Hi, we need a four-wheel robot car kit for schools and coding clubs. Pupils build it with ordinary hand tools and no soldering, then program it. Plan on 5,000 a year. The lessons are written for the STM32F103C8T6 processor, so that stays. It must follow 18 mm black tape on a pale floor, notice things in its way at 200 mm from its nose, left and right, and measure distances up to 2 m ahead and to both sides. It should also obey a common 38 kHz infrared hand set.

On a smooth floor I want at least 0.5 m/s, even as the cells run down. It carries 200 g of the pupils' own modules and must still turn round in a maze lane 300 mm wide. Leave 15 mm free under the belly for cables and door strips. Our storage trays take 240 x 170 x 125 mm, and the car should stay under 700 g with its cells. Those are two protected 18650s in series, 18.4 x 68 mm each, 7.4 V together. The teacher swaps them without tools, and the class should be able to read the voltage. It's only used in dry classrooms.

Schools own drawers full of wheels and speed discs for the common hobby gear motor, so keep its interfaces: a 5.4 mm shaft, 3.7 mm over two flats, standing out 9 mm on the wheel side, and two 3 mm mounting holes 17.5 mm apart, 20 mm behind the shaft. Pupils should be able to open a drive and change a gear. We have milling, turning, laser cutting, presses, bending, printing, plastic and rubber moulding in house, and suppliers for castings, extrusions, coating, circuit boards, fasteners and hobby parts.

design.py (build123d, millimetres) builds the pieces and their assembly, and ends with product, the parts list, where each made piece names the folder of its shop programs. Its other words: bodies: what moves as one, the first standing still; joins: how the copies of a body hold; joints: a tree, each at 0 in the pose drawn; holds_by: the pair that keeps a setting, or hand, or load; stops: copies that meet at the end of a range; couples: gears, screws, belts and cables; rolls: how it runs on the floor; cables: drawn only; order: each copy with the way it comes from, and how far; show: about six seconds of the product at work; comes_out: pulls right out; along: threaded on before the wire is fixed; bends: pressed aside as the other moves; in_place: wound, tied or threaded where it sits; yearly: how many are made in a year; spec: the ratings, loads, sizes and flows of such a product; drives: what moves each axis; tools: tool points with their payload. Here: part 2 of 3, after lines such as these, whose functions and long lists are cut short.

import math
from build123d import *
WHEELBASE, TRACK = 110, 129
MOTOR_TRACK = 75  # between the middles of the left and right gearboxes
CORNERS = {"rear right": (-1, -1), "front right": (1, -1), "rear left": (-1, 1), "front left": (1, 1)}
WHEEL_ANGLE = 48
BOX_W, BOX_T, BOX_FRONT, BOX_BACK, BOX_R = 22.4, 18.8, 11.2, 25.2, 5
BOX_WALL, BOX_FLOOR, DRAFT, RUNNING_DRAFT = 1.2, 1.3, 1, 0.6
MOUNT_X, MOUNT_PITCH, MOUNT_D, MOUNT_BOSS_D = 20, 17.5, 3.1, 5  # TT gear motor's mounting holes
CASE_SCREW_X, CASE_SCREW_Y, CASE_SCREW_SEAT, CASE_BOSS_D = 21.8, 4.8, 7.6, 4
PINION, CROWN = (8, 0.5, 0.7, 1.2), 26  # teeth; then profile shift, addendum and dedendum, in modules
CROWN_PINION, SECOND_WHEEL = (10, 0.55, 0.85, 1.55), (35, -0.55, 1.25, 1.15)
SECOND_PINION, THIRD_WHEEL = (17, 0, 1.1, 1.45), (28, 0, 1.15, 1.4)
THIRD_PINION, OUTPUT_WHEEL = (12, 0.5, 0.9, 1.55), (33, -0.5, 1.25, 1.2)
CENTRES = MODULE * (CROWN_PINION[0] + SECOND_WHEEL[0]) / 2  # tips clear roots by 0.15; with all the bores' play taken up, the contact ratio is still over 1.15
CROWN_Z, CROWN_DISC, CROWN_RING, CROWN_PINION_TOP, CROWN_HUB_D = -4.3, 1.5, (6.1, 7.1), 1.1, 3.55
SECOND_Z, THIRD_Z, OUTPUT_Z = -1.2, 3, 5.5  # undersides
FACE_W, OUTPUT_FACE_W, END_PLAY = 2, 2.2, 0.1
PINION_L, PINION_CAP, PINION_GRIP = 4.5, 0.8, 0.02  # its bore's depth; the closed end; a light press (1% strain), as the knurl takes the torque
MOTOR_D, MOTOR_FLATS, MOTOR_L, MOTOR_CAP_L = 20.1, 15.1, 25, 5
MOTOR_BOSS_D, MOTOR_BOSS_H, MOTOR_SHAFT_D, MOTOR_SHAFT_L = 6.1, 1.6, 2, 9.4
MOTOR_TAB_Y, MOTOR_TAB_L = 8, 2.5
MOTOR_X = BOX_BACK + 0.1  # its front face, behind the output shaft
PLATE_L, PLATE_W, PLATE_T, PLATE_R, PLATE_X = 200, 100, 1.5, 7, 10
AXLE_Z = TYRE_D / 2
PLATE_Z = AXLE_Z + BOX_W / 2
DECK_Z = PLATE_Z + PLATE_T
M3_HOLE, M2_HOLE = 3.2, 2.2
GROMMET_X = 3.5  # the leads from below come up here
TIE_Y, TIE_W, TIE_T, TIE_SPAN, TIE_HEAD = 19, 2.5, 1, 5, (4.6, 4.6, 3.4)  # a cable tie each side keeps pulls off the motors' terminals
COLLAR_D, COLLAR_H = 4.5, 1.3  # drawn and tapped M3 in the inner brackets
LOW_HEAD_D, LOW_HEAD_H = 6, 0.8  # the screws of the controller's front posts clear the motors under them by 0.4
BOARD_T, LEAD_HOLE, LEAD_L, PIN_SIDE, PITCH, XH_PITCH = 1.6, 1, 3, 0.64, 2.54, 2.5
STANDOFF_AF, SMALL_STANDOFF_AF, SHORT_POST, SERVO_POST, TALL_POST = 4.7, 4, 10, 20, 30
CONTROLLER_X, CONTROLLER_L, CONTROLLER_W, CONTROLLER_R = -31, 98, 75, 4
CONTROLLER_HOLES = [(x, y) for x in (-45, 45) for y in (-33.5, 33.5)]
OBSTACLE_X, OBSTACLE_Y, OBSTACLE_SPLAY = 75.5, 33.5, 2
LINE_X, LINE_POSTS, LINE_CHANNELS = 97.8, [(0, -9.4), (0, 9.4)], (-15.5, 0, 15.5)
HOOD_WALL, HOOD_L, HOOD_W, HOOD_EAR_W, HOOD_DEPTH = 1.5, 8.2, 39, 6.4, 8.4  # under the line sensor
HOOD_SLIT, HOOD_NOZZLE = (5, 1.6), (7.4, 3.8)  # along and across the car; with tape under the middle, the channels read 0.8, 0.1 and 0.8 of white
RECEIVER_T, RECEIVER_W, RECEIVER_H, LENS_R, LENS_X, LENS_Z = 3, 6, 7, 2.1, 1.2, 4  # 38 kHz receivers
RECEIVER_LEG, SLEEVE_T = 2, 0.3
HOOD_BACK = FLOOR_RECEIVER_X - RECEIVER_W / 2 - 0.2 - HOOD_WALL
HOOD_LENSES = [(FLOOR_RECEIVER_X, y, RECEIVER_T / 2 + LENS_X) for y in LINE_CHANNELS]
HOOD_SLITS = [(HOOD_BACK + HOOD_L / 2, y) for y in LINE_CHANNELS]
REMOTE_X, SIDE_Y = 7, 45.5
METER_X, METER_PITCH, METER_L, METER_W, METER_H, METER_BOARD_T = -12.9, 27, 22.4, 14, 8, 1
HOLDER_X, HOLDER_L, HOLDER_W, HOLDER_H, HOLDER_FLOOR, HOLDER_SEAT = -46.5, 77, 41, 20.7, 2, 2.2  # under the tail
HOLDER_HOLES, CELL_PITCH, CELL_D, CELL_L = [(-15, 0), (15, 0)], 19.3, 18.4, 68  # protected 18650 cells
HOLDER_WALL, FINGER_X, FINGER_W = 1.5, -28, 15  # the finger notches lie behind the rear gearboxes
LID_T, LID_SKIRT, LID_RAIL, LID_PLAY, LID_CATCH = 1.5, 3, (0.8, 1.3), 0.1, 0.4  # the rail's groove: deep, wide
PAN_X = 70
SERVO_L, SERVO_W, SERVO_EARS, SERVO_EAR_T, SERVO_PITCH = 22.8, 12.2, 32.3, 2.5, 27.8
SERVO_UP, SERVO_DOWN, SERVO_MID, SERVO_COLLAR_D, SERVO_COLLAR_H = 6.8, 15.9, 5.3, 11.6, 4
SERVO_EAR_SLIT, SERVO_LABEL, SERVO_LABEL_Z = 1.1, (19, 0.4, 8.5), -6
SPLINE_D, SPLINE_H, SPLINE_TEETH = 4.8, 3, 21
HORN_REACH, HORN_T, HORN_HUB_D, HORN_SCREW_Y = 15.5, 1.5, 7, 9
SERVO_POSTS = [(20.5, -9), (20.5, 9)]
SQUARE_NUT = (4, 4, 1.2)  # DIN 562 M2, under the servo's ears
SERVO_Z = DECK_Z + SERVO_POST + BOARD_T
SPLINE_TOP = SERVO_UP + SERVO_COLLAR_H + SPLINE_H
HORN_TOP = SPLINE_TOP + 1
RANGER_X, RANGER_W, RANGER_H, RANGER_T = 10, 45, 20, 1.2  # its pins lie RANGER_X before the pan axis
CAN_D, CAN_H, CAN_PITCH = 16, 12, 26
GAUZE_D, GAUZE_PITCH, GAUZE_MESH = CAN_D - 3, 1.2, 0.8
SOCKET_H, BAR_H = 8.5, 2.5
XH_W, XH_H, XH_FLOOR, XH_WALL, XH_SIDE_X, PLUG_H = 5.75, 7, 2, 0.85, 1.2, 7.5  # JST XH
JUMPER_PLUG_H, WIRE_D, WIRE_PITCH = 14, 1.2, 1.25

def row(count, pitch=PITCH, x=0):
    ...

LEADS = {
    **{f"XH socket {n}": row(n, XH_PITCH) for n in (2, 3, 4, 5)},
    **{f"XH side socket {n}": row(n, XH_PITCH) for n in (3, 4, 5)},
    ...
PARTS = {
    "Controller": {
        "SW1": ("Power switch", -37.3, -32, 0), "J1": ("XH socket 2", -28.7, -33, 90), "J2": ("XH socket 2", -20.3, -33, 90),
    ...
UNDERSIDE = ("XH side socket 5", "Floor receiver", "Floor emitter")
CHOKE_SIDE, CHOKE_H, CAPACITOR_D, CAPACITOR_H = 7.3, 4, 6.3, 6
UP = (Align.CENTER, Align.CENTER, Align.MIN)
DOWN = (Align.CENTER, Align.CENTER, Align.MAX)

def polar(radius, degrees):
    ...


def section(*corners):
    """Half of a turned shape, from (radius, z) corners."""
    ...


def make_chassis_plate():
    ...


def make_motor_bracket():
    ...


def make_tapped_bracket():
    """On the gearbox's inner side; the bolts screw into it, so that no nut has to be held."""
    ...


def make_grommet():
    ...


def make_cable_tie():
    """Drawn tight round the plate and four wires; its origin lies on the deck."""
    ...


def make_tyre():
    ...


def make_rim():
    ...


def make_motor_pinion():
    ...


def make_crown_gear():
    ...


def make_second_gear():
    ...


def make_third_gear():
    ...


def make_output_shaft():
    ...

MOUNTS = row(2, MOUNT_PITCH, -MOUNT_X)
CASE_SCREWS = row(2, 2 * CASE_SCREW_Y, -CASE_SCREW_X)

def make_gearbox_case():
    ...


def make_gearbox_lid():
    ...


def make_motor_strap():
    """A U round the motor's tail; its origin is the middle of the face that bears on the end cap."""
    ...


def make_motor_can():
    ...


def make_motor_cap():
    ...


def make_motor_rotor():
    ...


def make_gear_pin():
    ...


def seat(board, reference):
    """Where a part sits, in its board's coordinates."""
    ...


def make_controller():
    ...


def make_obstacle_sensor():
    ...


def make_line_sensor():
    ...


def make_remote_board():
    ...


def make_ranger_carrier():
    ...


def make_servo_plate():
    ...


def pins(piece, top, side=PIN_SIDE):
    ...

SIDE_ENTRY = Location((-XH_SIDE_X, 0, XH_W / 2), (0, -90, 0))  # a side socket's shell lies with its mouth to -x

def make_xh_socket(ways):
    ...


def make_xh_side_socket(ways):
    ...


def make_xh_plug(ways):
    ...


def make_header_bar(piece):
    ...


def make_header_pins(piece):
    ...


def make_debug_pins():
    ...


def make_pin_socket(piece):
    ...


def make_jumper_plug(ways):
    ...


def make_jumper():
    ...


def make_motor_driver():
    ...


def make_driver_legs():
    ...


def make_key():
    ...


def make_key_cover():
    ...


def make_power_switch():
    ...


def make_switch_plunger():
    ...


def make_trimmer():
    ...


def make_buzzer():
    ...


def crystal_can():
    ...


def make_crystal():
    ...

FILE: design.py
def make_bulk_capacitor():
    with BuildPart() as capacitor:
        Box(CAPACITOR_D + 0.3, CAPACITOR_D + 0.3, 0.8, align=UP)
        chamfer(capacitor.edges().filter_by(Axis.Z).group_by(Axis.X)[0], 1)  # marks the plus side
        Cylinder(CAPACITOR_D / 2, CAPACITOR_H, align=UP)
        fillet(capacitor.faces().sort_by(Axis.Z)[-1].edges(), 0.4)
        with Locations((0, 0, 1.8)):
            Torus(CAPACITOR_D / 2 + 0.15, 0.45, mode=Mode.SUBTRACT)  # the can's crimp
    return capacitor.part


def make_choke():
    with BuildPart() as choke:
        with BuildSketch():
            RectangleRounded(CHOKE_SIDE, CHOKE_SIDE, 1)
        extrude(amount=CHOKE_H)
        with BuildSketch(Plane.XY.offset(CHOKE_H)):
            Circle(3)
            Circle(2.7, mode=Mode.SUBTRACT)
        extrude(amount=-0.3, mode=Mode.SUBTRACT)
    return choke.part


def make_processor():
    """LQFP48."""
    with BuildPart() as chip:
        Box(7, 7, 1.5, align=UP)
        with GridLocations(0, 0.5, 1, 12):
            Box(9, 0.22, 0.2, align=UP)
        with GridLocations(0.5, 0, 12, 1):
            Box(0.22, 9, 0.2, align=UP)
        with Locations((-2.6, 2.6, 1.5)):
            Cylinder(0.4, 0.2, mode=Mode.SUBTRACT)  # marks pin 1
    return chip.part


def receiver_body():
    """38 kHz receiver; the lens looks along +x."""
    with BuildPart() as body:
        Box(RECEIVER_T, RECEIVER_W, RECEIVER_H, align=UP)
        chamfer(body.edges().filter_by(Axis.X).group_by(Axis.Z)[-1], 0.7)
        with Locations((LENS_X, 0, LENS_Z)):
            Sphere(LENS_R, rotation=(0, 90, 0))
    return body.part


def make_receiver():
    with BuildPart() as receiver:
        with Locations((0, 0, RECEIVER_LEG)):
            add(receiver_body())
        add(pins("Receiver", RECEIVER_LEG, 0.5))
    return receiver.part


def make_echo_receiver():
    """In an opaque sleeve. On the emitter's side the sleeve's lip stands past the lens, which so lies in its shadow."""
    with BuildPart() as receiver:
        add(make_receiver())
        Box(RECEIVER_T + 2 * SLEEVE_T, RECEIVER_W + 2 * SLEEVE_T, RECEIVER_LEG + RECEIVER_H + SLEEVE_T, align=UP)
        chamfer(receiver.edges().filter_by(Axis.X).group_by(Axis.Z)[-1], 0.8)
        with BuildSketch(Plane((LENS_X, 0, RECEIVER_LEG + LENS_Z), x_dir=(0, 0, -1), z_dir=(0, -1, 0))):  # the lip
            with BuildLine():
                Polyline((LENS_R - 0.1, 0), (LENS_R + 0.6, 0), (LENS_R - 0.1, LENS_R + 0.5), (LENS_R - 0.5, LENS_R + 0.5), close=True)
            make_face()
        revolve(axis=Axis((0, 0, RECEIVER_LEG + LENS_Z), (1, 0, 0)), revolution_arc=180)
    return receiver.part


def make_floor_receiver():
    """Its legs are bent, so that it lies on the board and looks away from it."""
    with BuildPart() as receiver:
        with Locations(Location((-1, 0, RECEIVER_T / 2), (0, -90, 0))):
            add(receiver_body())
        add(pins("Floor receiver", RECEIVER_T / 2 + 0.25, 0.5))
        with Locations(*[(-0.5, y, RECEIVER_T / 2) for _, y in LEADS["Floor receiver"]]):
            Box(1, 0.5, 0.5)
    return receiver.part


def lamp():
    with BuildPart() as lens:
        Cylinder(2.5, 8.6, align=UP)
        fillet(lens.faces().sort_by(Axis.Z)[-1].edges(), 2.3)
        Cylinder(2.9, 1, align=UP)
    return lens.part


def make_emitter():
    with BuildPart() as emitter:
        with Locations(Location((1.5, 0, 3.1), (0, 90, 0))):
            add(lamp())
        add(pins("Emitter", 3.35, 0.5))
        with Locations(*[(0.75, y, 3.1) for _, y in LEADS["Emitter"]]):
            Box(1.5, 0.5, 0.5)
    return emitter.part


def make_floor_emitter():
    with BuildPart() as emitter:
        add(lamp())
        Cylinder(2.9, 6.8, align=UP)  # black sleeve, so that no light reaches the receiver directly
        add(pins("Floor emitter", 0, 0.5))
    return emitter.part


def make_sensor_hood():
    """Matt black. It lies on the line sensor's receivers, and gives each a slit that sees only its own strip of floor; z points away from the board."""
    roof = RECEIVER_T + HOOD_WALL
    with BuildPart() as hood:
        with BuildSketch():
            with Locations((HOOD_BACK + HOOD_L / 2, 0)):
                RectangleRounded(HOOD_L, HOOD_W, 0.6)
        extrude(amount=roof, taper=RUNNING_DRAFT)
        with Locations((HOOD_BACK + HOOD_WALL + HOOD_L / 2, 0)):
            Box(HOOD_L, 2 * HOOD_W, RECEIVER_T, align=UP, mode=Mode.SUBTRACT)  # room for the receivers
        with BuildSketch():  # ears, under the screws of the board's posts
            with Locations(*[((x + HOOD_BACK + 1) / 2, y) for x, y in LINE_POSTS]):
                Rectangle(HOOD_BACK + 1, HOOD_EAR_W)
            with Locations(*LINE_POSTS):
                Circle(HOOD_EAR_W / 2)
                Circle(M3_HOLE / 2, mode=Mode.SUBTRACT)
        extrude(amount=HOOD_WALL)
        with BuildSketch(Plane.XY.offset(roof)):
            with Locations(*HOOD_SLITS):
                RectangleRounded(*HOOD_NOZZLE, 1)
        extrude(amount=HOOD_DEPTH - roof, taper=RUNNING_DRAFT)
        with Locations(*HOOD_LENSES):
            Sphere(LENS_R + 0.15, mode=Mode.SUBTRACT)
        with BuildSketch(Plane.XY.offset(HOOD_DEPTH)):
            with Locations(*HOOD_SLITS):
                RectangleRounded(*HOOD_SLIT, 0.3)
        extrude(amount=RECEIVER_T - HOOD_DEPTH, taper=-RUNNING_DRAFT, mode=Mode.SUBTRACT)
    return hood.part


# ---------------------------------------------------------------- bought modules

EAR_HOLES = [(SERVO_MID - SERVO_PITCH / 2, 0), (SERVO_MID + SERVO_PITCH / 2, 0)]
SERVO_LEAD_Z = 4 - SERVO_DOWN


def make_servo_case():
    with BuildPart() as case:
        with BuildSketch(Plane.XY.offset(-SERVO_DOWN)):
            with Locations((SERVO_MID, 0)):
                RectangleRounded(SERVO_L, SERVO_W, 0.6)
        extrude(amount=SERVO_DOWN + SERVO_UP)
        for z in (3.6, -11):  # seams between lid, middle and floor
            with BuildSketch(Plane.XY.offset(z)):
                with Locations((SERVO_MID, 0)):
                    Rectangle(SERVO_L + 1, SERVO_W + 1)
                    Rectangle(SERVO_L - 0.5, SERVO_W - 0.5, mode=Mode.SUBTRACT)
            extrude(amount=0.25, mode=Mode.SUBTRACT)
        with BuildSketch():
            with Locations((SERVO_MID, 0)):
                RectangleRounded(SERVO_EARS, SERVO_W, 1)
            with Locations(*EAR_HOLES):
                Circle(M2_HOLE / 2, mode=Mode.SUBTRACT)
            with Locations(*[(SERVO_MID + s * SERVO_EARS / 2, 0) for s in (-1, 1)]):
                Rectangle(SERVO_EARS - SERVO_PITCH, SERVO_EAR_SLIT, mode=Mode.SUBTRACT)
        extrude(amount=SERVO_EAR_T)
        with BuildSketch(Plane.XY.offset(SERVO_UP)):
            Circle(SERVO_COLLAR_D / 2)
            with Locations((6.6, 0)):
                Circle(2.8)
        extrude(amount=SERVO_COLLAR_H)
        with Locations((0, 0, SERVO_UP + SERVO_COLLAR_H)):
            Hole(SPLINE_D / 2 + 0.05, SERVO_COLLAR_H)
        with Locations((SERVO_MID - SERVO_L / 2, 0, SERVO_LEAD_Z)):
            Box(3, 4, 1.7, mode=Mode.SUBTRACT)  # where the lead comes out
        with Locations(*[(x, y, SERVO_LABEL_Z) for x, y in row(2, SERVO_W, SERVO_MID)]):
            Box(*SERVO_LABEL, mode=Mode.SUBTRACT)  # sunk panels for the labels
    return case.part


def spline():
    with BuildSketch() as teeth:
        with BuildLine():
            Polyline(*[polar(SPLINE_D / 2 - 0.25 * (k % 2), k * 180 / SPLINE_TEETH) for k in range(2 * SPLINE_TEETH)], close=True)
        make_face()
    return teeth.sketch


def make_servo_output():
    with BuildPart() as output:
        with Locations((0, 0, SERVO_UP)):
            Cylinder(SPLINE_D / 2, SERVO_COLLAR_H + 0.4, align=UP)
        with BuildSketch(Plane.XY.offset(SPLINE_TOP)):
            add(spline())
        extrude(amount=-SPLINE_H)
        with Locations((0, 0, SPLINE_TOP)):
            Hole(0.8, 5)  # pilot of the tapping screw
    return output.part


def make_servo_horn():
    tip = 2
    with BuildPart() as horn:
        with BuildSketch(Plane.XY.offset(HORN_TOP)):
            Polygon((-tip, tip - HORN_REACH), (tip, tip - HORN_REACH), (3, 0), (tip, HORN_REACH - tip), (-tip, HORN_REACH - tip), (-3, 0), align=None)
            with Locations(*row(2, 2 * (HORN_REACH - tip))):
                Circle(tip)
            with Locations(*row(2, 2 * HORN_SCREW_Y), *row(2, 2 * HORN_SCREW_Y - 5), *row(2, 2 * HORN_SCREW_Y + 5)):
                Circle(0.65, mode=Mode.SUBTRACT)
        extrude(amount=-HORN_T)
        with Locations((0, 0, HORN_TOP)):
            Cylinder(HORN_HUB_D / 2, HORN_TOP - SPLINE_TOP + SPLINE_H - 0.5, align=DOWN)
            Hole(M2_HOLE / 2)
        with BuildSketch(Plane.XY.offset(SPLINE_TOP)):
            add(spline())
        extrude(amount=-SPLINE_H, mode=Mode.SUBTRACT)
    return horn.part


# The ranger's origin is where its four pins enter their socket; it looks along +x
RANGER_FACE = Plane.YZ.offset(PITCH / 2 + RANGER_T).shift_origin((PITCH / 2 + RANGER_T, 0, RANGER_H / 2))
CANS = [(-CAN_PITCH / 2, 0), (CAN_PITCH / 2, 0)]


def make_ranger_board():
    with BuildPart() as board:
        with BuildSketch(RANGER_FACE):
            RectangleRounded(RANGER_W, RANGER_H, 0.6)
            with GridLocations(41, 16.5, 2, 2):
                Circle(0.9, mode=Mode.SUBTRACT)
        extrude(amount=-RANGER_T)
    return board.part


def make_ranger_cans():
    with BuildPart() as cans:
        with BuildSketch(RANGER_FACE):
            with Locations(*CANS):
                Circle(CAN_D / 2)
        extrude(amount=CAN_H)
        fillet(cans.edges().filter_by(GeomType.CIRCLE).group_by(Axis.X)[-1], 0.5)
        with BuildSketch(RANGER_FACE.offset(CAN_H)):
            with Locations(*CANS):
                Circle(GAUZE_D / 2)
        extrude(amount=-1.5, mode=Mode.SUBTRACT)
        fillet(cans.edges().filter_by(GeomType.CIRCLE).group_by(Axis.X)[-1].sort_by(SortBy.RADIUS)[:len(CANS)], 0.4)  # the rims are rolled in
        with Locations(RANGER_FACE.location * Location((0, 7.2, 0), (0, 0, 90))):
            add(crystal_can())
    return cans.part


def make_ranger_gauze():
    meshes = [at for at in GridLocations(GAUZE_PITCH, GAUZE_PITCH, 11, 11) if at.position.length < GAUZE_D / 2 - GAUZE_MESH]
    with BuildPart() as gauze:
        with BuildSketch(RANGER_FACE.offset(CAN_H - 1.5)):
            with Locations(*CANS):
                Circle(GAUZE_D / 2)
                with Locations(*meshes):
                    Rectangle(GAUZE_MESH, GAUZE_MESH, mode=Mode.SUBTRACT)
        extrude(amount=0.7)
    return gauze.part


def make_ranger_chips():
    with BuildPart() as chips:
        with BuildSketch(RANGER_FACE.offset(-RANGER_T)):
            with Locations((-15, 1), (0, 2), (15, 1)):
                Rectangle(3.9, 8.7)
        extrude(amount=-1.5)
        Box(PITCH, 4 * PITCH, BAR_H, align=UP)
        with Locations(*LEADS["Ranger socket"]):
            Box(PIN_SIDE, PIN_SIDE, 6, align=DOWN)
    return chips.part


METER_EARS = [(-METER_PITCH / 2, 0), (METER_PITCH / 2, 0)]


def make_voltmeter_board():
    with BuildPart() as board:
        with BuildSketch():
            Rectangle(METER_L, METER_W)
            RectangleRounded(METER_PITCH + 5, 5.6, 1.2)
            with Locations(*METER_EARS):
                Circle(M2_HOLE / 2, mode=Mode.SUBTRACT)
        extrude(amount=METER_BOARD_T)
    return board.part


def make_voltmeter_display():
    with BuildPart() as display:
        with Locations((0, 0, METER_BOARD_T)):
            Box(METER_L, METER_W, METER_H - 0.2, align=UP)
            Box(METER_L - 3, METER_W, 0.6, align=UP, mode=Mode.SUBTRACT)
    return display.part


def make_voltmeter_face():
    """A black mask with windows for three seven-segment digits."""
    lean = 0.16
    with BuildPart() as face:
        with BuildSketch(Plane.XY.offset(METER_BOARD_T + METER_H - 0.2)):
            Rectangle(METER_L, METER_W)
            with GridLocations(7.3, 0, 3, 1):
                with Locations(*[(lean * y, y) for y in (-4.3, 0, 4.3)]):
                    Rectangle(3, 0.8, mode=Mode.SUBTRACT)
                with Locations(*[(x + lean * y, y) for x in (-2.1, 2.1) for y in (-2.15, 2.15)]):
                    Rectangle(0.8, 3.5, rotation=-math.degrees(lean), mode=Mode.SUBTRACT)
                with Locations((2.8, -4.5)):
                    Circle(0.4, mode=Mode.SUBTRACT)
        extrude(amount=0.2)
    return face.part


TROUGH_D = CELL_D + 0.3
CELL_Z = HOLDER_H - CELL_D / 2  # the cells lie on the lid
CELL_WAYS = [(-CELL_PITCH / 2, 1), (CELL_PITCH / 2, -1)]  # y, and where the plus end points
CONTACT_X, HOLDER_TAG = HOLDER_L / 2 - 2.6, 1.5  # the plus contact's face; how far the tags stand out


def make_cell_holder():
    with BuildPart() as tray:
        with BuildSketch():
            RectangleRounded(HOLDER_L, HOLDER_W, 1)
        extrude(amount=HOLDER_H)
        with BuildSketch(Plane.YZ):  # two troughs without lips: with the lid off, only the springs hold the cells
            with Locations(*[(y, HOLDER_FLOOR + TROUGH_D / 2) for y, _ in CELL_WAYS]):
                Circle(TROUGH_D / 2)
            with Locations((0, HOLDER_FLOOR + TROUGH_D / 2)):
                Rectangle(CELL_PITCH + TROUGH_D, HOLDER_H, align=(Align.CENTER, Align.MIN))
        extrude(amount=HOLDER_L / 2 - HOLDER_WALL, both=True, mode=Mode.SUBTRACT)
        with BuildSketch(Plane.XZ.offset(CELL_PITCH / 2), Plane.XZ.offset(-CELL_PITCH / 2 - HOLDER_W / 2)):  # a fingertip gets under each cell's end
            with Locations((FINGER_X, HOLDER_H)):
                SlotOverall(2 * (HOLDER_H - HOLDER_FLOOR), FINGER_W, rotation=90)
        extrude(amount=HOLDER_W / 2, mode=Mode.SUBTRACT)
        with Locations(*[(x, y, HOLDER_H - LID_SKIRT) for x, y in row(2, HOLDER_W)]):
            Box(HOLDER_L, 2 * LID_RAIL[0], LID_RAIL[1], align=UP, mode=Mode.SUBTRACT)  # grooves for the lid
        with Locations(*[(x, y, HOLDER_SEAT + 0.04) for x, y in HOLDER_HOLES]):
            CounterSinkHole(M3_HOLE / 2, 3.4, counter_sink_angle=90)
        add(make_holder_contacts(), mode=Mode.SUBTRACT)
    return tray.part


def make_holder_lid():
    """Slides off toward the tail; its rails carry the cells, and a bump clicks behind the holder's end wall."""
    inside, foot, tail = HOLDER_W + 2 * LID_PLAY, HOLDER_H - LID_SKIRT + LID_PLAY, -HOLDER_L / 2
    with BuildPart() as lid:
        with Locations((-LID_T / 2, 0, foot)):
            Box(HOLDER_L + LID_T, inside + 2 * (LID_T - 0.3), HOLDER_H + LID_T - foot, align=UP)
        chamfer(lid.faces().sort_by(Axis.Z)[-1].edges(), 0.6)
        with Locations((0, 0, HOLDER_H)):
            Box(HOLDER_L, inside, LID_SKIRT - LID_RAIL[1], align=DOWN, mode=Mode.SUBTRACT)
            Box(HOLDER_L, inside - 2 * LID_RAIL[0], LID_SKIRT, align=DOWN, mode=Mode.SUBTRACT)
        with Locations((tail + HOLDER_WALL + 2 * LID_CATCH, 0, HOLDER_H)):
            Cone(LID_CATCH / 4, 2 * LID_CATCH, LID_CATCH, align=DOWN)
        with Locations(*[(tail + 5 + 2 * k, 0, HOLDER_H + LID_T) for k in range(5)]):
            Box(0.8, HOLDER_W / 2, 0.6, mode=Mode.SUBTRACT)  # grip for the thumb
    return lid.part


def make_holder_contacts():
    free = HOLDER_L / 2 - 1.9 + CONTACT_X - CELL_L + 0.3  # each spring is drawn 0.3 into its cell
    with BuildPart() as contacts:
        for y, way in CELL_WAYS:
            with Locations(*[(s * (HOLDER_L / 2 - 1.7), y, CELL_Z) for s in (-1, 1)]):
                Box(0.4, 11, 11)
            with Locations(Location((way * CONTACT_X, y, CELL_Z), (0, 90 * way, 0))):
                Cylinder(3, HOLDER_L / 2 - 1.9 - CONTACT_X, align=UP)
            with Locations(Location((-way * (HOLDER_L / 2 - 1.9), y, CELL_Z), (0, 90 * way, 0))):
                Cone(5, 3, free, align=UP)  # conical coil spring
                Cone(4.4, 2.4, free, align=UP, mode=Mode.SUBTRACT)
            with Locations((HOLDER_L / 2, y, CELL_Z)):
                Box(2 * HOLDER_TAG, 2.4, 0.4)  # solder tag
        with Locations((1.7 - HOLDER_L / 2, 0, CELL_Z)):
            Box(0.4, CELL_PITCH, 3)  # links the cells in series
    return contacts.part


def make_cell():
    with BuildPart() as cell:
        Cylinder(CELL_D / 2, CELL_L - 1.2, align=UP)
        chamfer(cell.edges().filter_by(GeomType.CIRCLE), 0.4)
        Cylinder(3.3, CELL_L, align=UP)
    return cell.part


# ---------------------------------------------------------------- fasteners


def make_standoff(thread, length, flats):
    with BuildPart() as standoff:
        Cylinder(0.59 * flats, length, align=UP)
        chamfer(standoff.edges().filter_by(GeomType.CIRCLE), 0.08 * flats)
        with BuildSketch():
            RegularPolygon(flats / 2, 6, major_radius=False, rotation=30)
        extrude(amount=length, mode=Mode.INTERSECT)
        Cylinder(thread / 2, length, align=UP, mode=Mode.SUBTRACT)
    return standoff.part


def make_pan_screw(thread, length, head_d, head_h, point=0.3):
    with BuildPart() as screw:
        Cylinder(head_d / 2, head_h, align=UP)
        fillet(screw.faces().sort_by(Axis.Z)[-1].edges(), head_h * 0.55)
        revolve(section((0, 0), (thread / 2, 0), (thread / 2, point - length), (max(thread / 2 - point, 0.2), -length), (0, -length)))
        with BuildSketch(Plane.XY.offset(head_h)):
            Rectangle(thread, thread / 4)
            Rectangle(thread / 4, thread)
        extrude(amount=-0.6 * head_h, mode=Mode.SUBTRACT)
    return screw.part


def make_socket_screw(length, *head):
    """M3 with a hexagon socket; head is its outline from the axis down to the shank."""
    with BuildPart() as screw:
        revolve(section(*head, (1.5, 0.3 - length), (1.2, -length), (0, -length)))
        with BuildSketch(Plane.XY.offset(head[0][1])):
            RegularPolygon(1, 6, major_radius=False)
        extrude(amount=-1.1, mode=Mode.SUBTRACT)
    return screw.part


def make_nut(thread, flats, height):
    return make_standoff(thread, height, flats)


def make_square_nut():
    """M2; the servo's case keeps it from turning."""
    with BuildPart() as nut:
        Box(*SQUARE_NUT, align=UP)
        Hole(1)
    return nut.part


# ---------------------------------------------------------------- where things stand

TALL_POSTS = [(CONTROLLER_X + x, y) for x, y in CONTROLLER_HOLES]
PAN_POSTS = [(PAN_X + x, y) for x, y in SERVO_POSTS]
SHORT_POSTS = [(OBSTACLE_X, -OBSTACLE_Y), (OBSTACLE_X, OBSTACLE_Y), (REMOTE_X, SIDE_Y)]
TIES = row(2, 2 * TIE_Y)
HANGING_POSTS = [(LINE_X + x, y) for x, y in LINE_POSTS]
METER_POSTS = [(METER_X + x, -SIDE_Y) for x, _ in METER_EARS]
HOLDER_SCREWS = [(HOLDER_X + x, -y) for x, y in HOLDER_HOLES]
OVER = Rot(180, 0, 0)
SERVO = Pos(PAN_X, 0, SERVO_Z)
HOLDER = Pos(HOLDER_X, 0, PLATE_Z) * OVER
METER = Pos(METER_X, -SIDE_Y, DECK_Z + SHORT_POST)
BOARDS = {
    "Controller-1": Pos(CONTROLLER_X, 0, DECK_Z + TALL_POST),
    "Obstacle sensor-1": Location((*SHORT_POSTS[0], DECK_Z + SHORT_POST), (0, 0, -OBSTACLE_SPLAY)),
    "Obstacle sensor-2": Location((*SHORT_POSTS[1], DECK_Z + SHORT_POST), (0, 0, OBSTACLE_SPLAY)),
    "Line sensor-1": Pos(LINE_X, 0, PLATE_Z - SHORT_POST - BOARD_T),
    "Remote board-1": Pos(*SHORT_POSTS[2], DECK_Z + SHORT_POST),
    "Ranger carrier-1": SERVO * Pos(0, 0, HORN_TOP),
}
GEARBOXES = [Plane((sx * WHEELBASE / 2, sy * MOTOR_TRACK / 2, AXLE_Z), x_dir=(sx, 0, 0), z_dir=(0, sy, 0)).location for sx, sy in CORNERS.values()]
MOTORS = [box * Location((-MOTOR_X, 0, 0), (0, 90, 0)) for box in GEARBOXES]
WHEELS = [box * Location((0, 0, (TRACK - MOTOR_TRACK) / 2), (0, 0, WHEEL_ANGLE)) for box in GEARBOXES]


def meshed(angle, gear, mate, toward):
    """The angle at which mate, lying in the direction toward, meshes with gear."""
    return (toward + 180 + 180 / mate[0] - (angle - toward) * gear[0] / mate[0]) % 360


THIRD_ANGLE = meshed(WHEEL_ANGLE, OUTPUT_WHEEL, THIRD_PINION, 180)
SECOND_ANGLE = meshed(THIRD_ANGLE, THIRD_WHEEL, SECOND_PINION, 0)
CROWN_ANGLE = meshed(SECOND_ANGLE, SECOND_WHEEL, CROWN_PINION, 180)
PINION_ANGLE = 180 / PINION[0] - (CROWN_ANGLE - 180) * CROWN / PINION[0]


def kind(copy):
    return copy.rpartition("-")[0]


def place_of(board, reference):
    return BOARDS[board] * seat(kind(board), reference)


FITTED = [(board, reference, part[0]) for board in BOARDS for reference, part in PARTS[kind(board)].items()]
PLUGGED = [("Controller-1", f"J{n}") for n in (1, 2, 3, 4, 5, 6, 7, 9, 11, 14, 15, 19)] + [(board, "J1") for board in BOARDS if board != "Controller-1"]


def plug_of(board, reference):
    """The plug that goes on a socket or header: its piece, and where its nose lies."""
    piece = PARTS[kind(board)][reference][0]
    ways, place = len(LEADS[piece]), place_of(board, reference)
    if "header" in piece:
        return f"Jumper plug {ways}", place * Pos(0, 0, BAR_H)
    return f"XH plug {ways}", (place * SIDE_ENTRY if "side" in piece else place) * Pos(0, 0, XH_FLOOR)


def seats(piece):
    return [place_of(board, reference) for board, reference, fitted in FITTED if fitted == piece]


def plugs(piece):
    return [place for name, place in (plug_of(*where) for where in PLUGGED) if name == piece]


def copies(piece, places):
    return [place * piece for place in places]


def posts(points, z, turn=Location()):
    return [Pos(x, y, z) * turn for x, y in points]


def in_boxes(*places):
    return [box * place for box in GEARBOXES for place in places]


RANGER = place_of("Ranger carrier-1", "J2") * Pos(0, 0, SOCKET_H)
ENABLE_LINKS = [place_of("Controller-1", "J27") * Pos(x, y, BAR_H) for x, y in row(4)]
INNER_BRACKETS, OUTER_BRACKETS = ([Plane((sx * (WHEELBASE / 2 - MOUNT_X), sy * (MOTOR_TRACK + s * (BOX_T + PLATE_T)) / 2, AXLE_Z), x_dir=(sy, 0, 0), z_dir=(0, -sy, 0)).location
                                   for sx, sy in CORNERS.values()] for s in (-1, 1))
UNDER_PLATE = TALL_POSTS[:2] + PAN_POSTS + SHORT_POSTS
BOARD_SCREWS = (posts(UNDER_PLATE, PLATE_Z, OVER) + posts(HANGING_POSTS, DECK_Z)
                + posts(PAN_POSTS, SERVO_Z) + posts(SHORT_POSTS, DECK_Z + SHORT_POST + BOARD_T) + posts(TALL_POSTS, DECK_Z + TALL_POST + BOARD_T))

if __name__ == "__main__":
    assembly = Compound(children=[
        Pos(0, 0, PLATE_Z) * make_chassis_plate(),  # Chassis plate-1
        *copies(make_motor_bracket(), OUTER_BRACKETS),  # Motor bracket
        *copies(make_tapped_bracket(), INNER_BRACKETS),  # Tapped bracket
        Pos(GROMMET_X, 0, DECK_Z) * make_grommet(),  # Grommet-1
        *copies(make_cable_tie(), posts(TIES, DECK_Z)),  # Cable tie
        *copies(make_gearbox_case(), GEARBOXES),  # Gearbox case
        *copies(make_gearbox_lid(), GEARBOXES),  # Gearbox lid
        *copies(make_motor_can(), MOTORS),  # Motor can
        *copies(make_motor_cap(), MOTORS),  # Motor cap
        *copies(make_motor_rotor(), [m * Pos(0, 0, END_PLAY - MOTOR_L) for m in MOTORS]),  # Motor rotor
        *copies(make_motor_pinion(), [m * Location((0, 0, MOTOR_SHAFT_L - PINION_L), (0, 0, PINION_ANGLE)) for m in MOTORS]),  # Motor pinion
        *copies(make_gear_pin(), in_boxes(Pos(-CENTRES, 0, BOX_FLOOR - BOX_T / 2))),  # Gear pin
        *copies(make_crown_gear(), in_boxes(Location((-CENTRES, 0, CROWN_Z), (0, 0, CROWN_ANGLE)))),  # Crown gear
        *copies(make_second_gear(), in_boxes(Location((0, 0, SECOND_Z), (0, 0, SECOND_ANGLE)))),  # Second gear
        *copies(make_third_gear(), in_boxes(Location((-CENTRES, 0, THIRD_Z), (0, 0, THIRD_ANGLE)))),  # Third gear
        *copies(make_output_shaft(), in_boxes(Rot(0, 0, WHEEL_ANGLE))),  # Output shaft
        *copies(make_motor_strap(), in_boxes(Pos(-MOTOR_X - MOTOR_L, 0, 0))),  # Motor strap
        *copies(make_pan_screw(2, 14, 3.8, 1.66, 1.6), in_boxes(*posts(CASE_SCREWS, -CASE_SCREW_SEAT, OVER))),  # Gearbox screw
        *copies(make_pan_screw(3, 25, 5.6, 2.4), in_boxes(*posts(MOUNTS, BOX_T / 2 + PLATE_T))),  # Motor bolt
        *copies(make_nut(3, 5.5, 2.4), posts(HOLDER_SCREWS, DECK_Z)),  # Nut M3
        *copies(make_rim(), WHEELS),  # Rim
        *copies(make_tyre(), WHEELS),  # Tyre
        *copies(make_standoff(3, TALL_POST, STANDOFF_AF), posts(TALL_POSTS, DECK_Z)),  # Tall standoff
        *copies(make_standoff(3, SERVO_POST, STANDOFF_AF), posts(PAN_POSTS, DECK_Z)),  # Servo standoff
        *copies(make_standoff(3, SHORT_POST, STANDOFF_AF), posts(SHORT_POSTS, DECK_Z) + posts(HANGING_POSTS, PLATE_Z - SHORT_POST)),  # Short standoff
        *copies(make_standoff(2, SHORT_POST, SMALL_STANDOFF_AF), posts(METER_POSTS, DECK_Z)),  # Voltmeter standoff
        *copies(make_pan_screw(3, 6, 5.6, 2.4), BOARD_SCREWS),  # Board screw
        *copies(make_socket_screw(6, (0, LOW_HEAD_H), (LOW_HEAD_D / 2 - 0.3, LOW_HEAD_H), (LOW_HEAD_D / 2, LOW_HEAD_H - 0.3), (LOW_HEAD_D / 2, 0), (1.5, 0)), posts(TALL_POSTS[2:], PLATE_Z, OVER)),  # Low screw
        *copies(make_pan_screw(2, 6, 4, 1.6), posts(METER_POSTS, PLATE_Z, OVER) + posts(METER_POSTS, DECK_Z + SHORT_POST + METER_BOARD_T)),  # Small screw
        HOLDER * make_cell_holder(),  # Cell holder-1
        HOLDER * make_holder_lid(),  # Holder lid-1
        HOLDER * make_holder_contacts(),  # Holder contacts-1
        *copies(make_socket_screw(8, (0, 0), (3.36, 0), (1.5, -1.86)), posts(HOLDER_SCREWS, PLATE_Z - HOLDER_SEAT, OVER)),  # Holder screw
        *copies(make_cell(), [HOLDER * Location((way * (CONTACT_X - CELL_L), y, CELL_Z), (0, 90 * way, 0)) for y, way in CELL_WAYS]),  # Cell
        METER * make_voltmeter_board(),  # Voltmeter board-1
        METER * make_voltmeter_display(),  # Voltmeter display-1
        METER * make_voltmeter_face(),  # Voltmeter face-1
        SERVO * Pos(0, 0, -BOARD_T) * make_servo_plate(),  # Servo plate-1
        SERVO * make_servo_case(),  # Servo case-1
        SERVO * make_servo_output(),  # Servo output-1
        SERVO * make_servo_horn(),  # Servo horn-1
        *copies(make_pan_screw(2, 6, 4, 1.6), [SERVO * p for p in posts(EAR_HOLES, SERVO_EAR_T)]),  # Servo screw
        *copies(make_square_nut(), [SERVO * p for p in posts(EAR_HOLES, -BOARD_T, OVER)]),  # Square nut
        SERVO * Pos(0, 0, HORN_TOP + BOARD_T) * make_pan_screw(2, 7, 3.8, 1.66, 1.6),  # Spline screw-1
        *copies(make_pan_screw(1.7, 4, 3.2, 1.41, 1.36), [SERVO * p for p in posts(row(2, 2 * HORN_SCREW_Y), HORN_TOP + BOARD_T)]),  # Horn screw
        BOARDS["Ranger carrier-1"] * make_ranger_carrier(),  # Ranger carrier-1
        RANGER * make_ranger_board(),  # Ranger board-1
        RANGER * make_ranger_cans(),  # Ranger cans-1
        RANGER * make_ranger_gauze(),  # Ranger gauze-1
        RANGER * make_ranger_chips(),  # Ranger chips-1
        BOARDS["Controller-1"] * make_controller(),  # Controller-1
        *copies(make_obstacle_sensor(), [BOARDS["Obstacle sensor-1"], BOARDS["Obstacle sensor-2"]]),  # Obstacle sensor
        BOARDS["Line sensor-1"] * make_line_sensor(),  # Line sensor-1
        BOARDS["Line sensor-1"] * OVER * make_sensor_hood(),  # Sensor hood-1
        *copies(make_pan_screw(3, 8, 5.6, 2.4), [BOARDS["Line sensor-1"] * p for p in posts(LINE_POSTS, -HOOD_WALL, OVER)]),  # Hood screw
        BOARDS["Remote board-1"] * make_remote_board(),  # Remote board-1
        *copies(make_xh_socket(2), seats("XH socket 2")),  # XH socket 2
        *copies(make_xh_socket(3), seats("XH socket 3")),  # XH socket 3
        *copies(make_xh_socket(4), seats("XH socket 4")),  # XH socket 4
        *copies(make_xh_socket(5), seats("XH socket 5")),  # XH socket 5
        *copies(make_xh_side_socket(3), seats("XH side socket 3")),  # XH side socket 3
        *copies(make_xh_side_socket(4), seats("XH side socket 4")),  # XH side socket 4
        *copies(make_xh_side_socket(5), seats("XH side socket 5")),  # XH side socket 5
        *copies(make_xh_plug(2), plugs("XH plug 2")),  # XH plug 2
        *copies(make_xh_plug(3), plugs("XH plug 3")),  # XH plug 3
        *copies(make_xh_plug(4), plugs("XH plug 4")),  # XH plug 4
        *copies(make_xh_plug(5), plugs("XH plug 5")),  # XH plug 5
        *copies(make_jumper_plug(2), plugs("Jumper plug 2")),  # Jumper plug 2
        *copies(make_jumper_plug(3), plugs("Jumper plug 3")),  # Jumper plug 3
        *copies(make_header_bar("Motor header"), seats("Motor header")),  # Motor header
        *copies(make_header_pins("Motor header"), seats("Motor header")),  # Motor header pins
        *copies(make_header_bar("Spare header"), seats("Spare header")),  # Spare header
        *copies(make_header_pins("Spare header"), seats("Spare header")),  # Spare header pins
        *copies(make_header_bar("Power header"), seats("Power header")),  # Power header
        *copies(make_header_pins("Power header"), seats("Power header")),  # Power header pins
        *copies(make_header_bar("Servo header"), seats("Servo header")),  # Servo header
        *copies(make_header_pins("Servo header"), seats("Servo header")),  # Servo header pins
        *copies(make_header_bar("Enable header"), seats("Enable header")),  # Enable header
        *copies(make_header_pins("Enable header"), seats("Enable header")),  # Enable header pins
        *copies(make_header_bar("Boot header"), seats("Boot header")),  # Boot header
        *copies(make_header_pins("Boot header"), seats("Boot header")),  # Boot header pins
        *copies(make_header_bar("Debug header"), seats("Debug header")),  # Debug header
        *copies(make_debug_pins(), seats("Debug header")),  # Debug header pins
        *copies(make_jumper(), ENABLE_LINKS[:2]),  # Red jumper
        *copies(make_jumper(), ENABLE_LINKS[2:]),  # Yellow jumper
        place_of("Controller-1", "J28") * Pos(0, PITCH / 2, BAR_H) * make_jumper(),  # Blue jumper-1
        *copies(make_pin_socket("Ranger socket"), seats("Ranger socket")),  # Ranger socket
        *copies(make_pin_socket("Display socket"), seats("Display socket")),  # Display socket
        *copies(make_pin_socket("Radio socket"), seats("Radio socket")),  # Radio socket
        *copies(make_motor_driver(), seats("Motor driver")),  # Motor driver
        *copies(make_driver_legs(), seats("Motor driver")),  # Driver legs
        *copies(make_key(), seats("Key")),  # Key
        *copies(make_key_cover(), seats("Key")),  # Key cover
        *copies(make_power_switch(), seats("Power switch")),  # Power switch
        *copies(make_switch_plunger(), seats("Power switch")),  # Switch plunger
        *copies(make_trimmer(), seats("Trimmer")),  # Trimmer
        *copies(make_buzzer(), seats("Buzzer")),  # Buzzer
        *copies(make_crystal(), seats("Crystal")),  # Crystal
        *copies(make_bulk_capacitor(), seats("Bulk capacitor")),  # Bulk capacitor
        *copies(make_choke(), seats("Choke")),  # Choke
        *copies(make_processor(), seats("Processor")),  # Processor
        *copies(make_receiver(), seats("Receiver")),  # Receiver
        *copies(make_echo_receiver(), seats("Echo receiver")),  # Echo receiver
        *copies(make_floor_receiver(), seats("Floor receiver")),  # Floor receiver
        *copies(make_emitter(), seats("Emitter")),  # Emitter
        *copies(make_floor_emitter(), seats("Floor emitter")),  # Floor emitter
    ])

# ---------------------------------------------------------------- leads


def plug_ends(board, reference, body="frame"):
    """Where each wire is crimped in a plug, from pin 1 on: body, point, way out."""
    piece, place = plug_of(board, reference)
    depth, pitch = (JUMPER_PLUG_H - 2, PITCH) if "Jumper" in piece else (PLUG_H - 1.5, XH_PITCH)
    return ends(place, [(x, y, depth) for x, y in row(int(piece[-1]), pitch)], (0, 0, 1), body)


def ends(place, points, way_out, body="frame"):
    return [(body, (place * Pos(point)).position, (place * Pos(way_out)).position - place.position) for point in points]


def lead(colours, start, way, end):
    """Wires that run side by side along a way, and part only to reach their terminals."""
    middle = lambda terminals: sum((point for _, point, _ in terminals), Vector()) / len(terminals)
    line = [middle(start), *map(Vector, way), middle(end)]
    along = [start[0][2], *[((b - a).normalized() + (c - b).normalized()).normalized() for a, b, c in zip(line, line[1:], line[2:])], -end[0][2]]
    across = [(start[-1][1] - start[0][1]).normalized()]
    for before, after in zip(along, along[1:]):
        across.append((across[-1] - (before + after) * across[-1].dot(after) / (1 + before.dot(after))).normalized())
    last = end[-1][1] - end[0][1]
    twist = math.degrees(math.atan2(across[-1].cross(last).dot(along[-1]), across[-1].dot(last)))
    across = [side.rotate(Axis((0, 0, 0), heading), twist * k / (len(line) - 1)) for k, (side, heading) in enumerate(zip(across, along))]
    rounded = lambda vector: [round(v, 2) for v in vector]
    return [{"d": WIRE_D, "finish": f"{colour} plastic", "through": [
        [start[k][0], rounded(start[k][1]), rounded(along[0])],
        *[["frame", rounded(point + side * offset), rounded(heading)] for point, side, heading in list(zip(line, across, along))[1:-1]],
        [end[k][0], rounded(end[k][1]), rounded(along[-1])]]}
        for k, (colour, (_, offset)) in enumerate(zip(colours, row(len(colours), WIRE_PITCH)))]


def socket(number):
    return plug_ends("Controller-1", f"J{number}")


def motor_lead(k, corner):
    """From its header down the grommet, flat through the tie, to the brushes; red goes to the same brush of every motor."""
    sx, sy = CORNERS[corner]
    tie = Pos(sx * TIE_SPAN / 4, sy * TIE_Y, PLATE_Z - WIRE_D / 2)
    inner, outer = (ends(tie, [(-x, s * TIE_W / 2, 0) for _, x in row(2, WIRE_PITCH)], (0, s, 0)) for s in (-sy, sy))
    brushes = ends(GEARBOXES[k], [(WIRE_D / 2 - MOTOR_X - MOTOR_L - MOTOR_TAB_L, y, -1) for _, y in row(2, 2 * MOTOR_TAB_Y)], (-0.28, 0, -0.96))
    return [{**first, "through": first["through"] + second["through"]}
            for first, second in zip(lead(PAIR, socket(3 + k), LEAD_WAYS[f"{corner} motor"], inner), lead(PAIR, outer, [], brushes))]


PAIR, SENSOR_WIRES = ("red", "black"), ("red", "black", "yellow")
LEAD_WAYS = {
    "battery": [(-60, -36, 90), (-60, -43, 89), (-61, -46, 75), (-60, -40, 62), (-60, -24, 54), (-43.5, -15.5, 49.5), (-19, -4.5, 51.5), (-5.5, -1.5, 52), (-1, 1.5, 47), (0.5, 1, 40.5)],
    "voltmeter": [(-51, -36, 90), (-51, -43, 89), (-53, -46, 76), (-52, -41, 63), (-47, -28, 53), (-33, -25, 52), (-20, -29, 54)],
    "servo": [(-32, -32, 98), (-38, -41, 100), (-45, -42, 82), (-56, -41, 68), (-65, -30, 61), (-66, -15, 56), (-50, -6, 56), (-14, -3, 58), (-3, -1, 55),
              (1.5, 0, 44), (5, -1, 34), (17, -3, 33), (26, 0, 41), (31, 0, 48), (42, 0, 50), (54, 0, 54)],
    "rear right motor": [(0.5, -38, 98), (0.5, -45, 96), (0.5, -42, 80), (-1, -36, 68), (-2, -22, 57), (-0.5, -8, 54), (1.5, -3.5, 43.5), (0, -7.5, 39.5)],
    "front right motor": [(8, -37, 98), (8, -44, 96), (7, -41, 80), (4, -34, 66), (2, -23, 56), (5, -8.5, 53), (6, -3, 44.5), (3.5, -7.5, 39.5)],
    "rear left motor": [(-9, 36, 99), (-17, 43, 98), (-25, 44, 81), (-25, 39, 66), (-21, 22, 55), (-4, 9, 53), (2.5, 2.5, 46), (1, 7, 40)],
    "front left motor": [(-1, 37, 100), (-9, 43, 98), (-19, 44, 82), (-19, 39, 67), (-16, 24, 58), (-4.5, 16.5, 55), (2, 10.5, 53.5), (6, 2.5, 43.5), (5, 6, 39)],
    "right obstacle": [(17, -24, 91), (25, -23, 90), (22, -25, 76), (14, -22, 64), (9, -18, 55), (14, -20, 49), (23, -29, 53), (34, -35, 54), (45, -36, 56), (54, -34, 59)],
    "left obstacle": [(18, 26, 91), (24, 27, 88), (22, 27, 76), (20, 24, 62), (26, 24, 58), (35, 28, 65), (45, 32, 66), (54, 32.5, 61)],
    "line": [(18, 0, 92), (26, 0, 90), (21, -3, 75), (14, 0, 62), (8, 0, 53), (6, -1, 41), (16, 3.5, 33.5), (31, 9, 27.5), (59, -0.5, 27.5), (74.5, -1, 30.5)],
    "ranger": [(9, -2, 94), (16, -4, 99), (25, -8, 95), (30, -13, 83), (31, -17, 69), (30, -22, 57), (24, -18, 50), (20, -7, 51), (24, 3, 59), (31, 5, 70), (40, 3, 80)],
    "remote": [(10, 16, 92), (18, 19, 93), (24, 21, 85), (23, 20, 72), (17, 16, 62), (8, 13, 58), (-2, 14, 59)],
}

# Rails. VM: two protected 18650 cells, 7.4 V (8.4 V full), through J1, a 2 A resettable fuse and a MOSFET.
#   The power switch works the MOSFET's gate, and is also the stop: it cuts every drive.
#   5 V: XL1509 step-down converter from VM, 1.5 A as its choke allows, for the servo, the ranger and the sensors. 3.3 V: AMS1117 from 5 V, 0.3 A, for the STM32, its radio and the bridges' logic.
# Wheel motors: 12 ohm, wound for the full pack, so no duty limit is needed; J3 to J6, a pair of 24 AWG wires; no brakes or encoders. Pulses from PB0 and PB1 (right), PB8 and PB9 (left).
#   Each has one MX1919 bridge (0.4 ohm, 1.5 A steady): 0.33 A at the rated torque, 0.7 A stalled (0.4 W in a chip with both its motors stalled), 1.3 A for a moment when reversed at speed.
#   J1 (3 A) and the fuse carry 1.7 A with all four at their rating, and 2.9 A with all four stalled, when the pack sags to 7.6 V.
# Pan servo: 5 V and a pulse from PA2 at J19. Ranger: PB15 and PA8 at J14. Obstacle sensors: PB14 at J7, PB3 at J11. Line sensor: PA11, PA12 and PA15 at J9.
# Remote receiver: PB4 at J15. The start key, buzzer and running lights are on the controller.
# Voltmeter: on the switched VM at J2, behind a Schottky diode, so that the battery's plug feeds nothing there.
cables = [
    *lead(PAIR, socket(1), LEAD_WAYS["battery"], ends(HOLDER, [(HOLDER_L / 2 + HOLDER_TAG, y, CELL_Z) for y, _ in CELL_WAYS], (1, 0, 0))),
    *lead(PAIR, socket(2), LEAD_WAYS["voltmeter"], ends(METER, [(x, METER_W / 2, METER_BOARD_T / 2) for x in (-PITCH / 2, PITCH / 2)], (0, 1, 0))),
    *lead(("brown", "red", "orange"), socket(19), LEAD_WAYS["servo"], ends(SERVO, [(SERVO_MID - SERVO_L / 2 + 1.5, y, SERVO_LEAD_Z) for _, y in row(3, WIRE_PITCH)], (-1, 0, 0))),
    *[wire for k, corner in enumerate(CORNERS) for wire in motor_lead(k, corner)],
    *lead(SENSOR_WIRES, socket(7), LEAD_WAYS["right obstacle"], plug_ends("Obstacle sensor-1", "J1")),
    *lead(SENSOR_WIRES, socket(11), LEAD_WAYS["left obstacle"], plug_ends("Obstacle sensor-2", "J1")),
    *lead(SENSOR_WIRES, socket(15), LEAD_WAYS["remote"], plug_ends("Remote board-1", "J1")),
    *lead((*SENSOR_WIRES, "orange", "blue"), socket(9), LEAD_WAYS["line"], plug_ends("Line sensor-1", "J1")),
    *lead(("red", "yellow", "blue", "black"), socket(14), LEAD_WAYS["ranger"], plug_ends("Ranger carrier-1", "J1", "head")),
]


# ---------------------------------------------------------------- the product

HEADERS = {"Motor header": "red", "Spare header": "yellow", "Power header": "yellow", "Servo header": "black", "Enable header": "black", "Boot header": "black", "Debug header": "black"}
SOLD_WITH = {**{header: f"{header} pins" for header in HEADERS}, "Motor driver": "Driver legs", "Key": "Key cover", "Power switch": "Switch plunger"}
ABOVE, BELOW = [0, 0, 1], [0, 0, -1]


def named(piece, *numbers):
    return [f"{piece}-{n}" for n in numbers]


def part_on(board, reference):
    """The copies that make up a part on a board; the last is the one that is soldered."""
    piece = PARTS[kind(board)][reference][0]
    number = [where[:2] for where in FITTED if where[2] == piece].index((board, reference)) + 1
    both = named(piece, number) + (named(SOLD_WITH[piece], number) if piece in SOLD_WITH else [])
    return both if piece in HEADERS else both[::-1]


def plug_on(board, reference):
    piece = plug_of(board, reference)[0]
    return f"{piece}-{[where for where in PLUGGED if plug_of(*where)[0] == piece].index((board, reference)) + 1}"


def board_screws(places, z):
    return [f"Board screw-{k + 1}" for k, screw in enumerate(BOARD_SCREWS) if any((screw.position - Vector(x, y, z)).length < 0.1 for x, y in places)]


def put(copies, way, travel=30):
    return {"put": copies, "from": [round(v, 3) for v in way], "travel": travel}


def soldering(board):
    parts = PARTS[kind(board)]
    return {"group": board, "steps": [{"put": [board]}, *[put(part_on(board, reference), BELOW if parts[reference][0] in UNDERSIDE else ABOVE, 15) for reference in parts]]}


def plugging(board, reference):
    return put([plug_on(board, reference)], plug_ends(board, reference)[0][2], 10)


def gear_motor(n, sx, sy):
    out, pair = [0, sy, 0], (2 * n - 1, 2 * n)
    return [
        {"group": f"motor {n}", "steps": [{"put": [f"Motor can-{n}", f"Motor cap-{n}", f"Motor rotor-{n}"]}, put(named("Motor pinion", n), [sx, 0, 0], 10)]},
        {"group": f"gear motor {n}", "steps": [
            {"put": named("Gearbox case", n)}, put(named("Gear pin", n), out), put(named("Crown gear", n), out), put([f"@motor {n}"], out),
            put(named("Second gear", n), out), put(named("Third gear", n), out), put(named("Output shaft", n), out), put(named("Gearbox lid", n), out),
            put(named("Gearbox screw", *pair), [0, -sy, 0]), put(named("Motor strap", n), [-sx, 0, 0])]},
        put([f"Motor bracket-{n}", f"Tapped bracket-{n}"], ABOVE), put([f"@gear motor {n}"], BELOW), put(named("Motor bolt", *pair), out),
    ]


def made(folder, material, finish, **more):
    return {"folder": folder, "material": material, "finish": finish, **more}


def bought(name, finish, grams, **more):
    return {"bought": name, "finish": finish, "grams": grams, **more}


def standoff(thread, pitch, length, grams):
    return bought(f"hexagon standoff M{thread} x {length}, female both ends", "brass", grams, material="brass", threads=[{"male": False, "d": thread, "pitch": pitch, "from": [0, 0, 0], "to": [0, 0, length]}])


MOTOR_NAME, SERVO_NAME = "DC motor size 130 with knurled shaft, 8.4 V, 12500 rpm, 0.7 A and 3.6 mN m at stall", "hobby servo SG90 with two-arm horn, 5 V, 0.15 N m"
HOLDER_NAME, RANGER_NAME, METER_NAME = "battery holder with sliding lid for two 18650 in series, solder tags, 7.4 V 3 A", "ultrasonic ranger module HC-SR04, 5 V 15 mA", "LED voltmeter module 0.36 inch, 4.5 to 30 V"
DRIVER_NAME, KEY_NAME, SWITCH_NAME = "dual MOSFET motor bridge MX1919 in a DIP-16 socket, 2 to 9.6 V, 2 x 1.5 A steady", "tactile switch 6 x 6 x 5", "latching push switch 7 x 7, two poles"
TINNED, SOCKET_WHITE = "nickel", "#efe9d8 plastic"
NUMBERED = [(n, corner, sx, sy) for n, (corner, (sx, sy)) in enumerate(CORNERS.items(), 1)]
JUMPERS = [*named("Red jumper", 1, 2), *named("Yellow jumper", 1, 2)]
RANGER_COPIES = ["Ranger board-1", "Ranger cans-1", "Ranger gauze-1", "Ranger chips-1"]

product = {
    "name": "Four-wheel teaching robot car",
    "yearly": 5000,
    "pieces": {
        "Chassis plate": made("chassis_plate", "aluminium 5052-H32", "black anodised"),
        "Motor bracket": made("motor_bracket", "aluminium 5052-H32", "black anodised"),
        "Tapped bracket": made("tapped_bracket", "steel DC01", "blackened steel", threads=[
            {"male": False, "d": 3, "pitch": 0.5, "from": [x, y, -PLATE_T / 2], "to": [x, y, PLATE_T / 2 + COLLAR_H]} for x, y in row(2, MOUNT_PITCH)]),
        "Sensor hood": made("sensor_hood", "ABS", "black plastic"),
        "Rim": made("rim", "ABS", "#f5cf12 plastic"),
        "Tyre": made("tyre", "rubber NR", "black rubber"),
        "Gearbox case": made("gearbox_case", "ABS", "#f2d21c plastic"),
        "Gearbox lid": made("gearbox_lid", "ABS", "#f2d21c plastic"),
        "Motor pinion": made("motor_pinion", "acetal (POM)", "white plastic"),
        "Crown gear": made("crown_gear", "acetal (POM)", "white plastic"),
        "Second gear": made("second_gear", "acetal (POM)", "white plastic"),
        "Third gear": made("third_gear", "acetal (POM)", "white plastic"),
        "Output shaft": made("output_shaft", "acetal (POM)", "white plastic"),
        "Motor strap": made("motor_strap", "PVC", "clear", flexible=True),
        "Controller": made("controller", "FR4", "#1c5fb0 plastic"),
        "Obstacle sensor": made("obstacle_sensor", "FR4", "#5b2a86 plastic"),
        "Line sensor": made("line_sensor", "FR4", "black plastic"),
        "Remote board": made("remote_board", "FR4", "black plastic"),
        "Ranger carrier": made("ranger_carrier", "FR4", "black plastic"),
        "Servo plate": made("servo_plate", "FR4", "#1c5fb0 plastic"),
        "Motor can": bought(MOTOR_NAME, "zinc steel", 14.3), "Motor cap": bought(MOTOR_NAME, "black plastic", 1.5), "Motor rotor": bought(MOTOR_NAME, "steel", 0.8),
        "Servo case": bought(SERVO_NAME, "#1438c8 plastic", 8.3), "Servo horn": bought(SERVO_NAME, "white plastic", 0.4),
        "Servo output": bought(SERVO_NAME, "white plastic", 0.7, material="acetal (POM)"),
        "Cell holder": bought(HOLDER_NAME, "black plastic", 17.9), "Holder lid": bought(HOLDER_NAME, "black plastic", 6.2, flexible=True),
        "Holder contacts": bought(HOLDER_NAME, TINNED, 1.3, flexible=True),
        "Cell": bought("CELL 18650 protected", "#2f6fd0 plastic", 45),
        "Ranger board": bought(RANGER_NAME, "#1c5fb0 plastic", 2.2), "Ranger cans": bought(RANGER_NAME, "aluminium", 5),
        "Ranger gauze": bought(RANGER_NAME, "dark grey plastic", 0.2), "Ranger chips": bought(RANGER_NAME, "black plastic", 1.1),
        "Voltmeter board": bought(METER_NAME, "#1f8a70 plastic", 1), "Voltmeter display": bought(METER_NAME, "white plastic", 2.9), "Voltmeter face": bought(METER_NAME, "black plastic", 0.1),
        "Gear pin": {"bought": "ISO2338 2x18"}, "Gearbox screw": {"bought": "TAPPING 2x14"}, "Horn screw": {"bought": "TAPPING 1.7x4"},
        "Motor bolt": {"bought": "ISO7045 M3x25 with nylon locking patch"},
        "Board screw": {"bought": "ISO7045 M3x6"}, "Hood screw": {"bought": "ISO7045 M3x8"}, "Holder screw": {"bought": "ISO10642 M3x8"},
        "Low screw": bought(f"ultra-low head socket screw M3 x 6, head {LOW_HEAD_D} x {LOW_HEAD_H}", "blackened steel", 0.45, material="steel",
                            threads=[{"male": True, "d": 3, "pitch": 0.5, "from": [0, 0, 0], "to": [0, 0, -6]}]),
        "Small screw": {"bought": "ISO7045 M2x6"}, "Servo screw": {"bought": "ISO7045 M2x6"}, "Spline screw": {"bought": "TAPPING 2x7"}, "Nut M3": {"bought": "ISO4032 M3"},
        "Square nut": bought("square nut DIN 562 M2", "zinc steel", 0.12, material="steel", threads=[{"male": False, "d": 2, "pitch": 0.4, "from": [0, 0, 0], "to": [0, 0, SQUARE_NUT[2]]}]),
        "Grommet": bought("rubber grommet for a 16 mm hole, 16 x 12, 1.5 mm panel", "black rubber", 1.38, material="rubber", flexible=True),
        "Cable tie": bought("cable tie 2.5 x 100, its tail cut off", "black plastic", 0.12, material="nylon"),
        "Tall standoff": standoff(3, 0.5, TALL_POST, 3.1), "Servo standoff": standoff(3, 0.5, SERVO_POST, 2.1), "Short standoff": standoff(3, 0.5, SHORT_POST, 1),
        "Voltmeter standoff": standoff(2, 0.4, SHORT_POST, 0.9),
        **{f"XH socket {n}": bought(f"JST XH socket B{n}B-XH-A, 3 A", SOCKET_WHITE, n / 10) for n in (2, 3, 4, 5)},
        **{f"XH side socket {n}": bought(f"JST XH socket S{n}B-XH-A, 3 A", SOCKET_WHITE, n / 10) for n in (3, 4, 5)},
        **{f"XH plug {n}": bought(f"JST XH plug XHP-{n} with crimp contacts, 3 A", "white plastic", n / 10) for n in (2, 3, 4, 5)},
        **{f"Jumper plug {n}": bought(f"crimp plug 1 x {n}, 2.54 mm, 3 A", "black plastic", n / 8) for n in (2, 3)},
        **{piece: bought(f"{header.lower()} connector, {len(LEADS[header])} pins, 2.54 mm, 3 A", finish, len(LEADS[header]) / 25)
           for header, colour in HEADERS.items() for piece, finish in ((header, f"{colour} plastic"), (SOLD_WITH[header], TINNED))},
        **{f"{colour.capitalize()} jumper": bought(f"jumper link 2.54 mm, {colour}", f"{colour} plastic", 0.1) for colour in ("red", "yellow", "blue")},
        **{piece: bought(f"pin socket, {len(LEADS[piece])} ways, 2.54 mm", "black plastic", len(LEADS[piece]) / 10) for piece in ("Ranger socket", "Display socket", "Radio socket")},
        "Motor driver": bought(DRIVER_NAME, "black plastic", 1.8), "Driver legs": bought(DRIVER_NAME, TINNED, 0.2),
        "Key": bought(KEY_NAME, "black plastic", 0.2), "Key cover": bought(KEY_NAME, TINNED, 0.05),
        "Power switch": bought(SWITCH_NAME, "grey plastic", 0.7), "Switch plunger": bought(SWITCH_NAME, "white plastic", 0.06),
        "Trimmer": bought("trimmer potentiometer 3362P", "#1f6fe0 plastic", 0.5),
        "Buzzer": bought("buzzer 9.6 mm, 5 V 30 mA", "black plastic", 1),
        "Crystal": bought("crystal HC-49S", TINNED, 0.5),
        "Bulk capacitor": bought("electrolytic capacitor 100 uF 16 V, 6.3 x 6", "aluminium", 0.3),
        "Choke": bought("shielded choke 47 uH 1.5 A, 7.3 x 7.3", "dark grey plastic", 0.8),
        "Processor": bought("microcontroller STM32F103C8T6, LQFP48", "black plastic", 0.2),
        "Receiver": bought("infrared receiver 38 kHz TSOP38238", "black plastic", 0.4),
        "Echo receiver": bought("infrared presence sensor 38 kHz TSSP58038 in a black sleeve", "black plastic", 0.4),
        "Floor receiver": bought("infrared presence sensor 38 kHz TSSP58038, legs bent", "black plastic", 0.4),
        "Emitter": bought("infrared LED 5 mm 940 nm, legs bent", "clear", 0.3),
        "Floor emitter": bought("infrared LED 5 mm 940 nm in a sleeve", "black plastic", 0.3),
    },
    "bodies": {
        "frame": ["Chassis plate-1"],
        **{f"{corner} {body}": [f"{piece}-{n}" for piece in pieces] for n, corner, _, _ in NUMBERED for body, pieces in (
            ("wheel", ("Output shaft", "Rim", "Tyre")), ("third", ("Third gear",)), ("second", ("Second gear",)), ("crown", ("Crown gear",)), ("rotor", ("Motor rotor", "Motor pinion")))},
        "lid": ["Holder lid-1"],
        "head": ["Servo output-1", "Servo horn-1", "Spline screw-1", "Horn screw-1", "Horn screw-2", "Ranger carrier-1", *RANGER_COPIES,
                 *part_on("Ranger carrier-1", "J1"), *part_on("Ranger carrier-1", "J2"), plug_on("Ranger carrier-1", "J1")],
    },
    "joins": [
        *[[f"{piece}-{n}", f"{other}-{n}", how] for n, *_ in NUMBERED for piece, other, how in (
            ("Motor pinion", "Motor rotor", "press"), ("Rim", "Output shaft", "press"),
            ("Tyre", "Rim", "press"),  # stretched over the rim
            ("Motor strap", "Gearbox case", "snap"), ("Motor strap", "Gearbox lid", "snap"))],
        *[[tie, "Chassis plate-1", "tie"] for tie in named("Cable tie", 1, 2)],
        *[[part_on(board, reference)[-1], board, "solder"] for board, reference, _ in FITTED],
        *[[plug_on(*where), part_on(*where)[-1], "press"] for where in PLUGGED],  # plugs, jumpers and the ranger hold by the spring of their contacts
        *[[jumper, "Enable header pins-1", "press"] for jumper in JUMPERS], ["Blue jumper-1", "Boot header pins-1", "press"], ["Ranger chips-1", "Ranger socket-1", "press"],
        *[[*part_on(board, reference), "press"] for board, reference, piece in FITTED if piece in HEADERS],
        ["Voltmeter display-1", "Voltmeter board-1", "solder"], ["Voltmeter face-1", "Voltmeter display-1", "glue"],
    ],
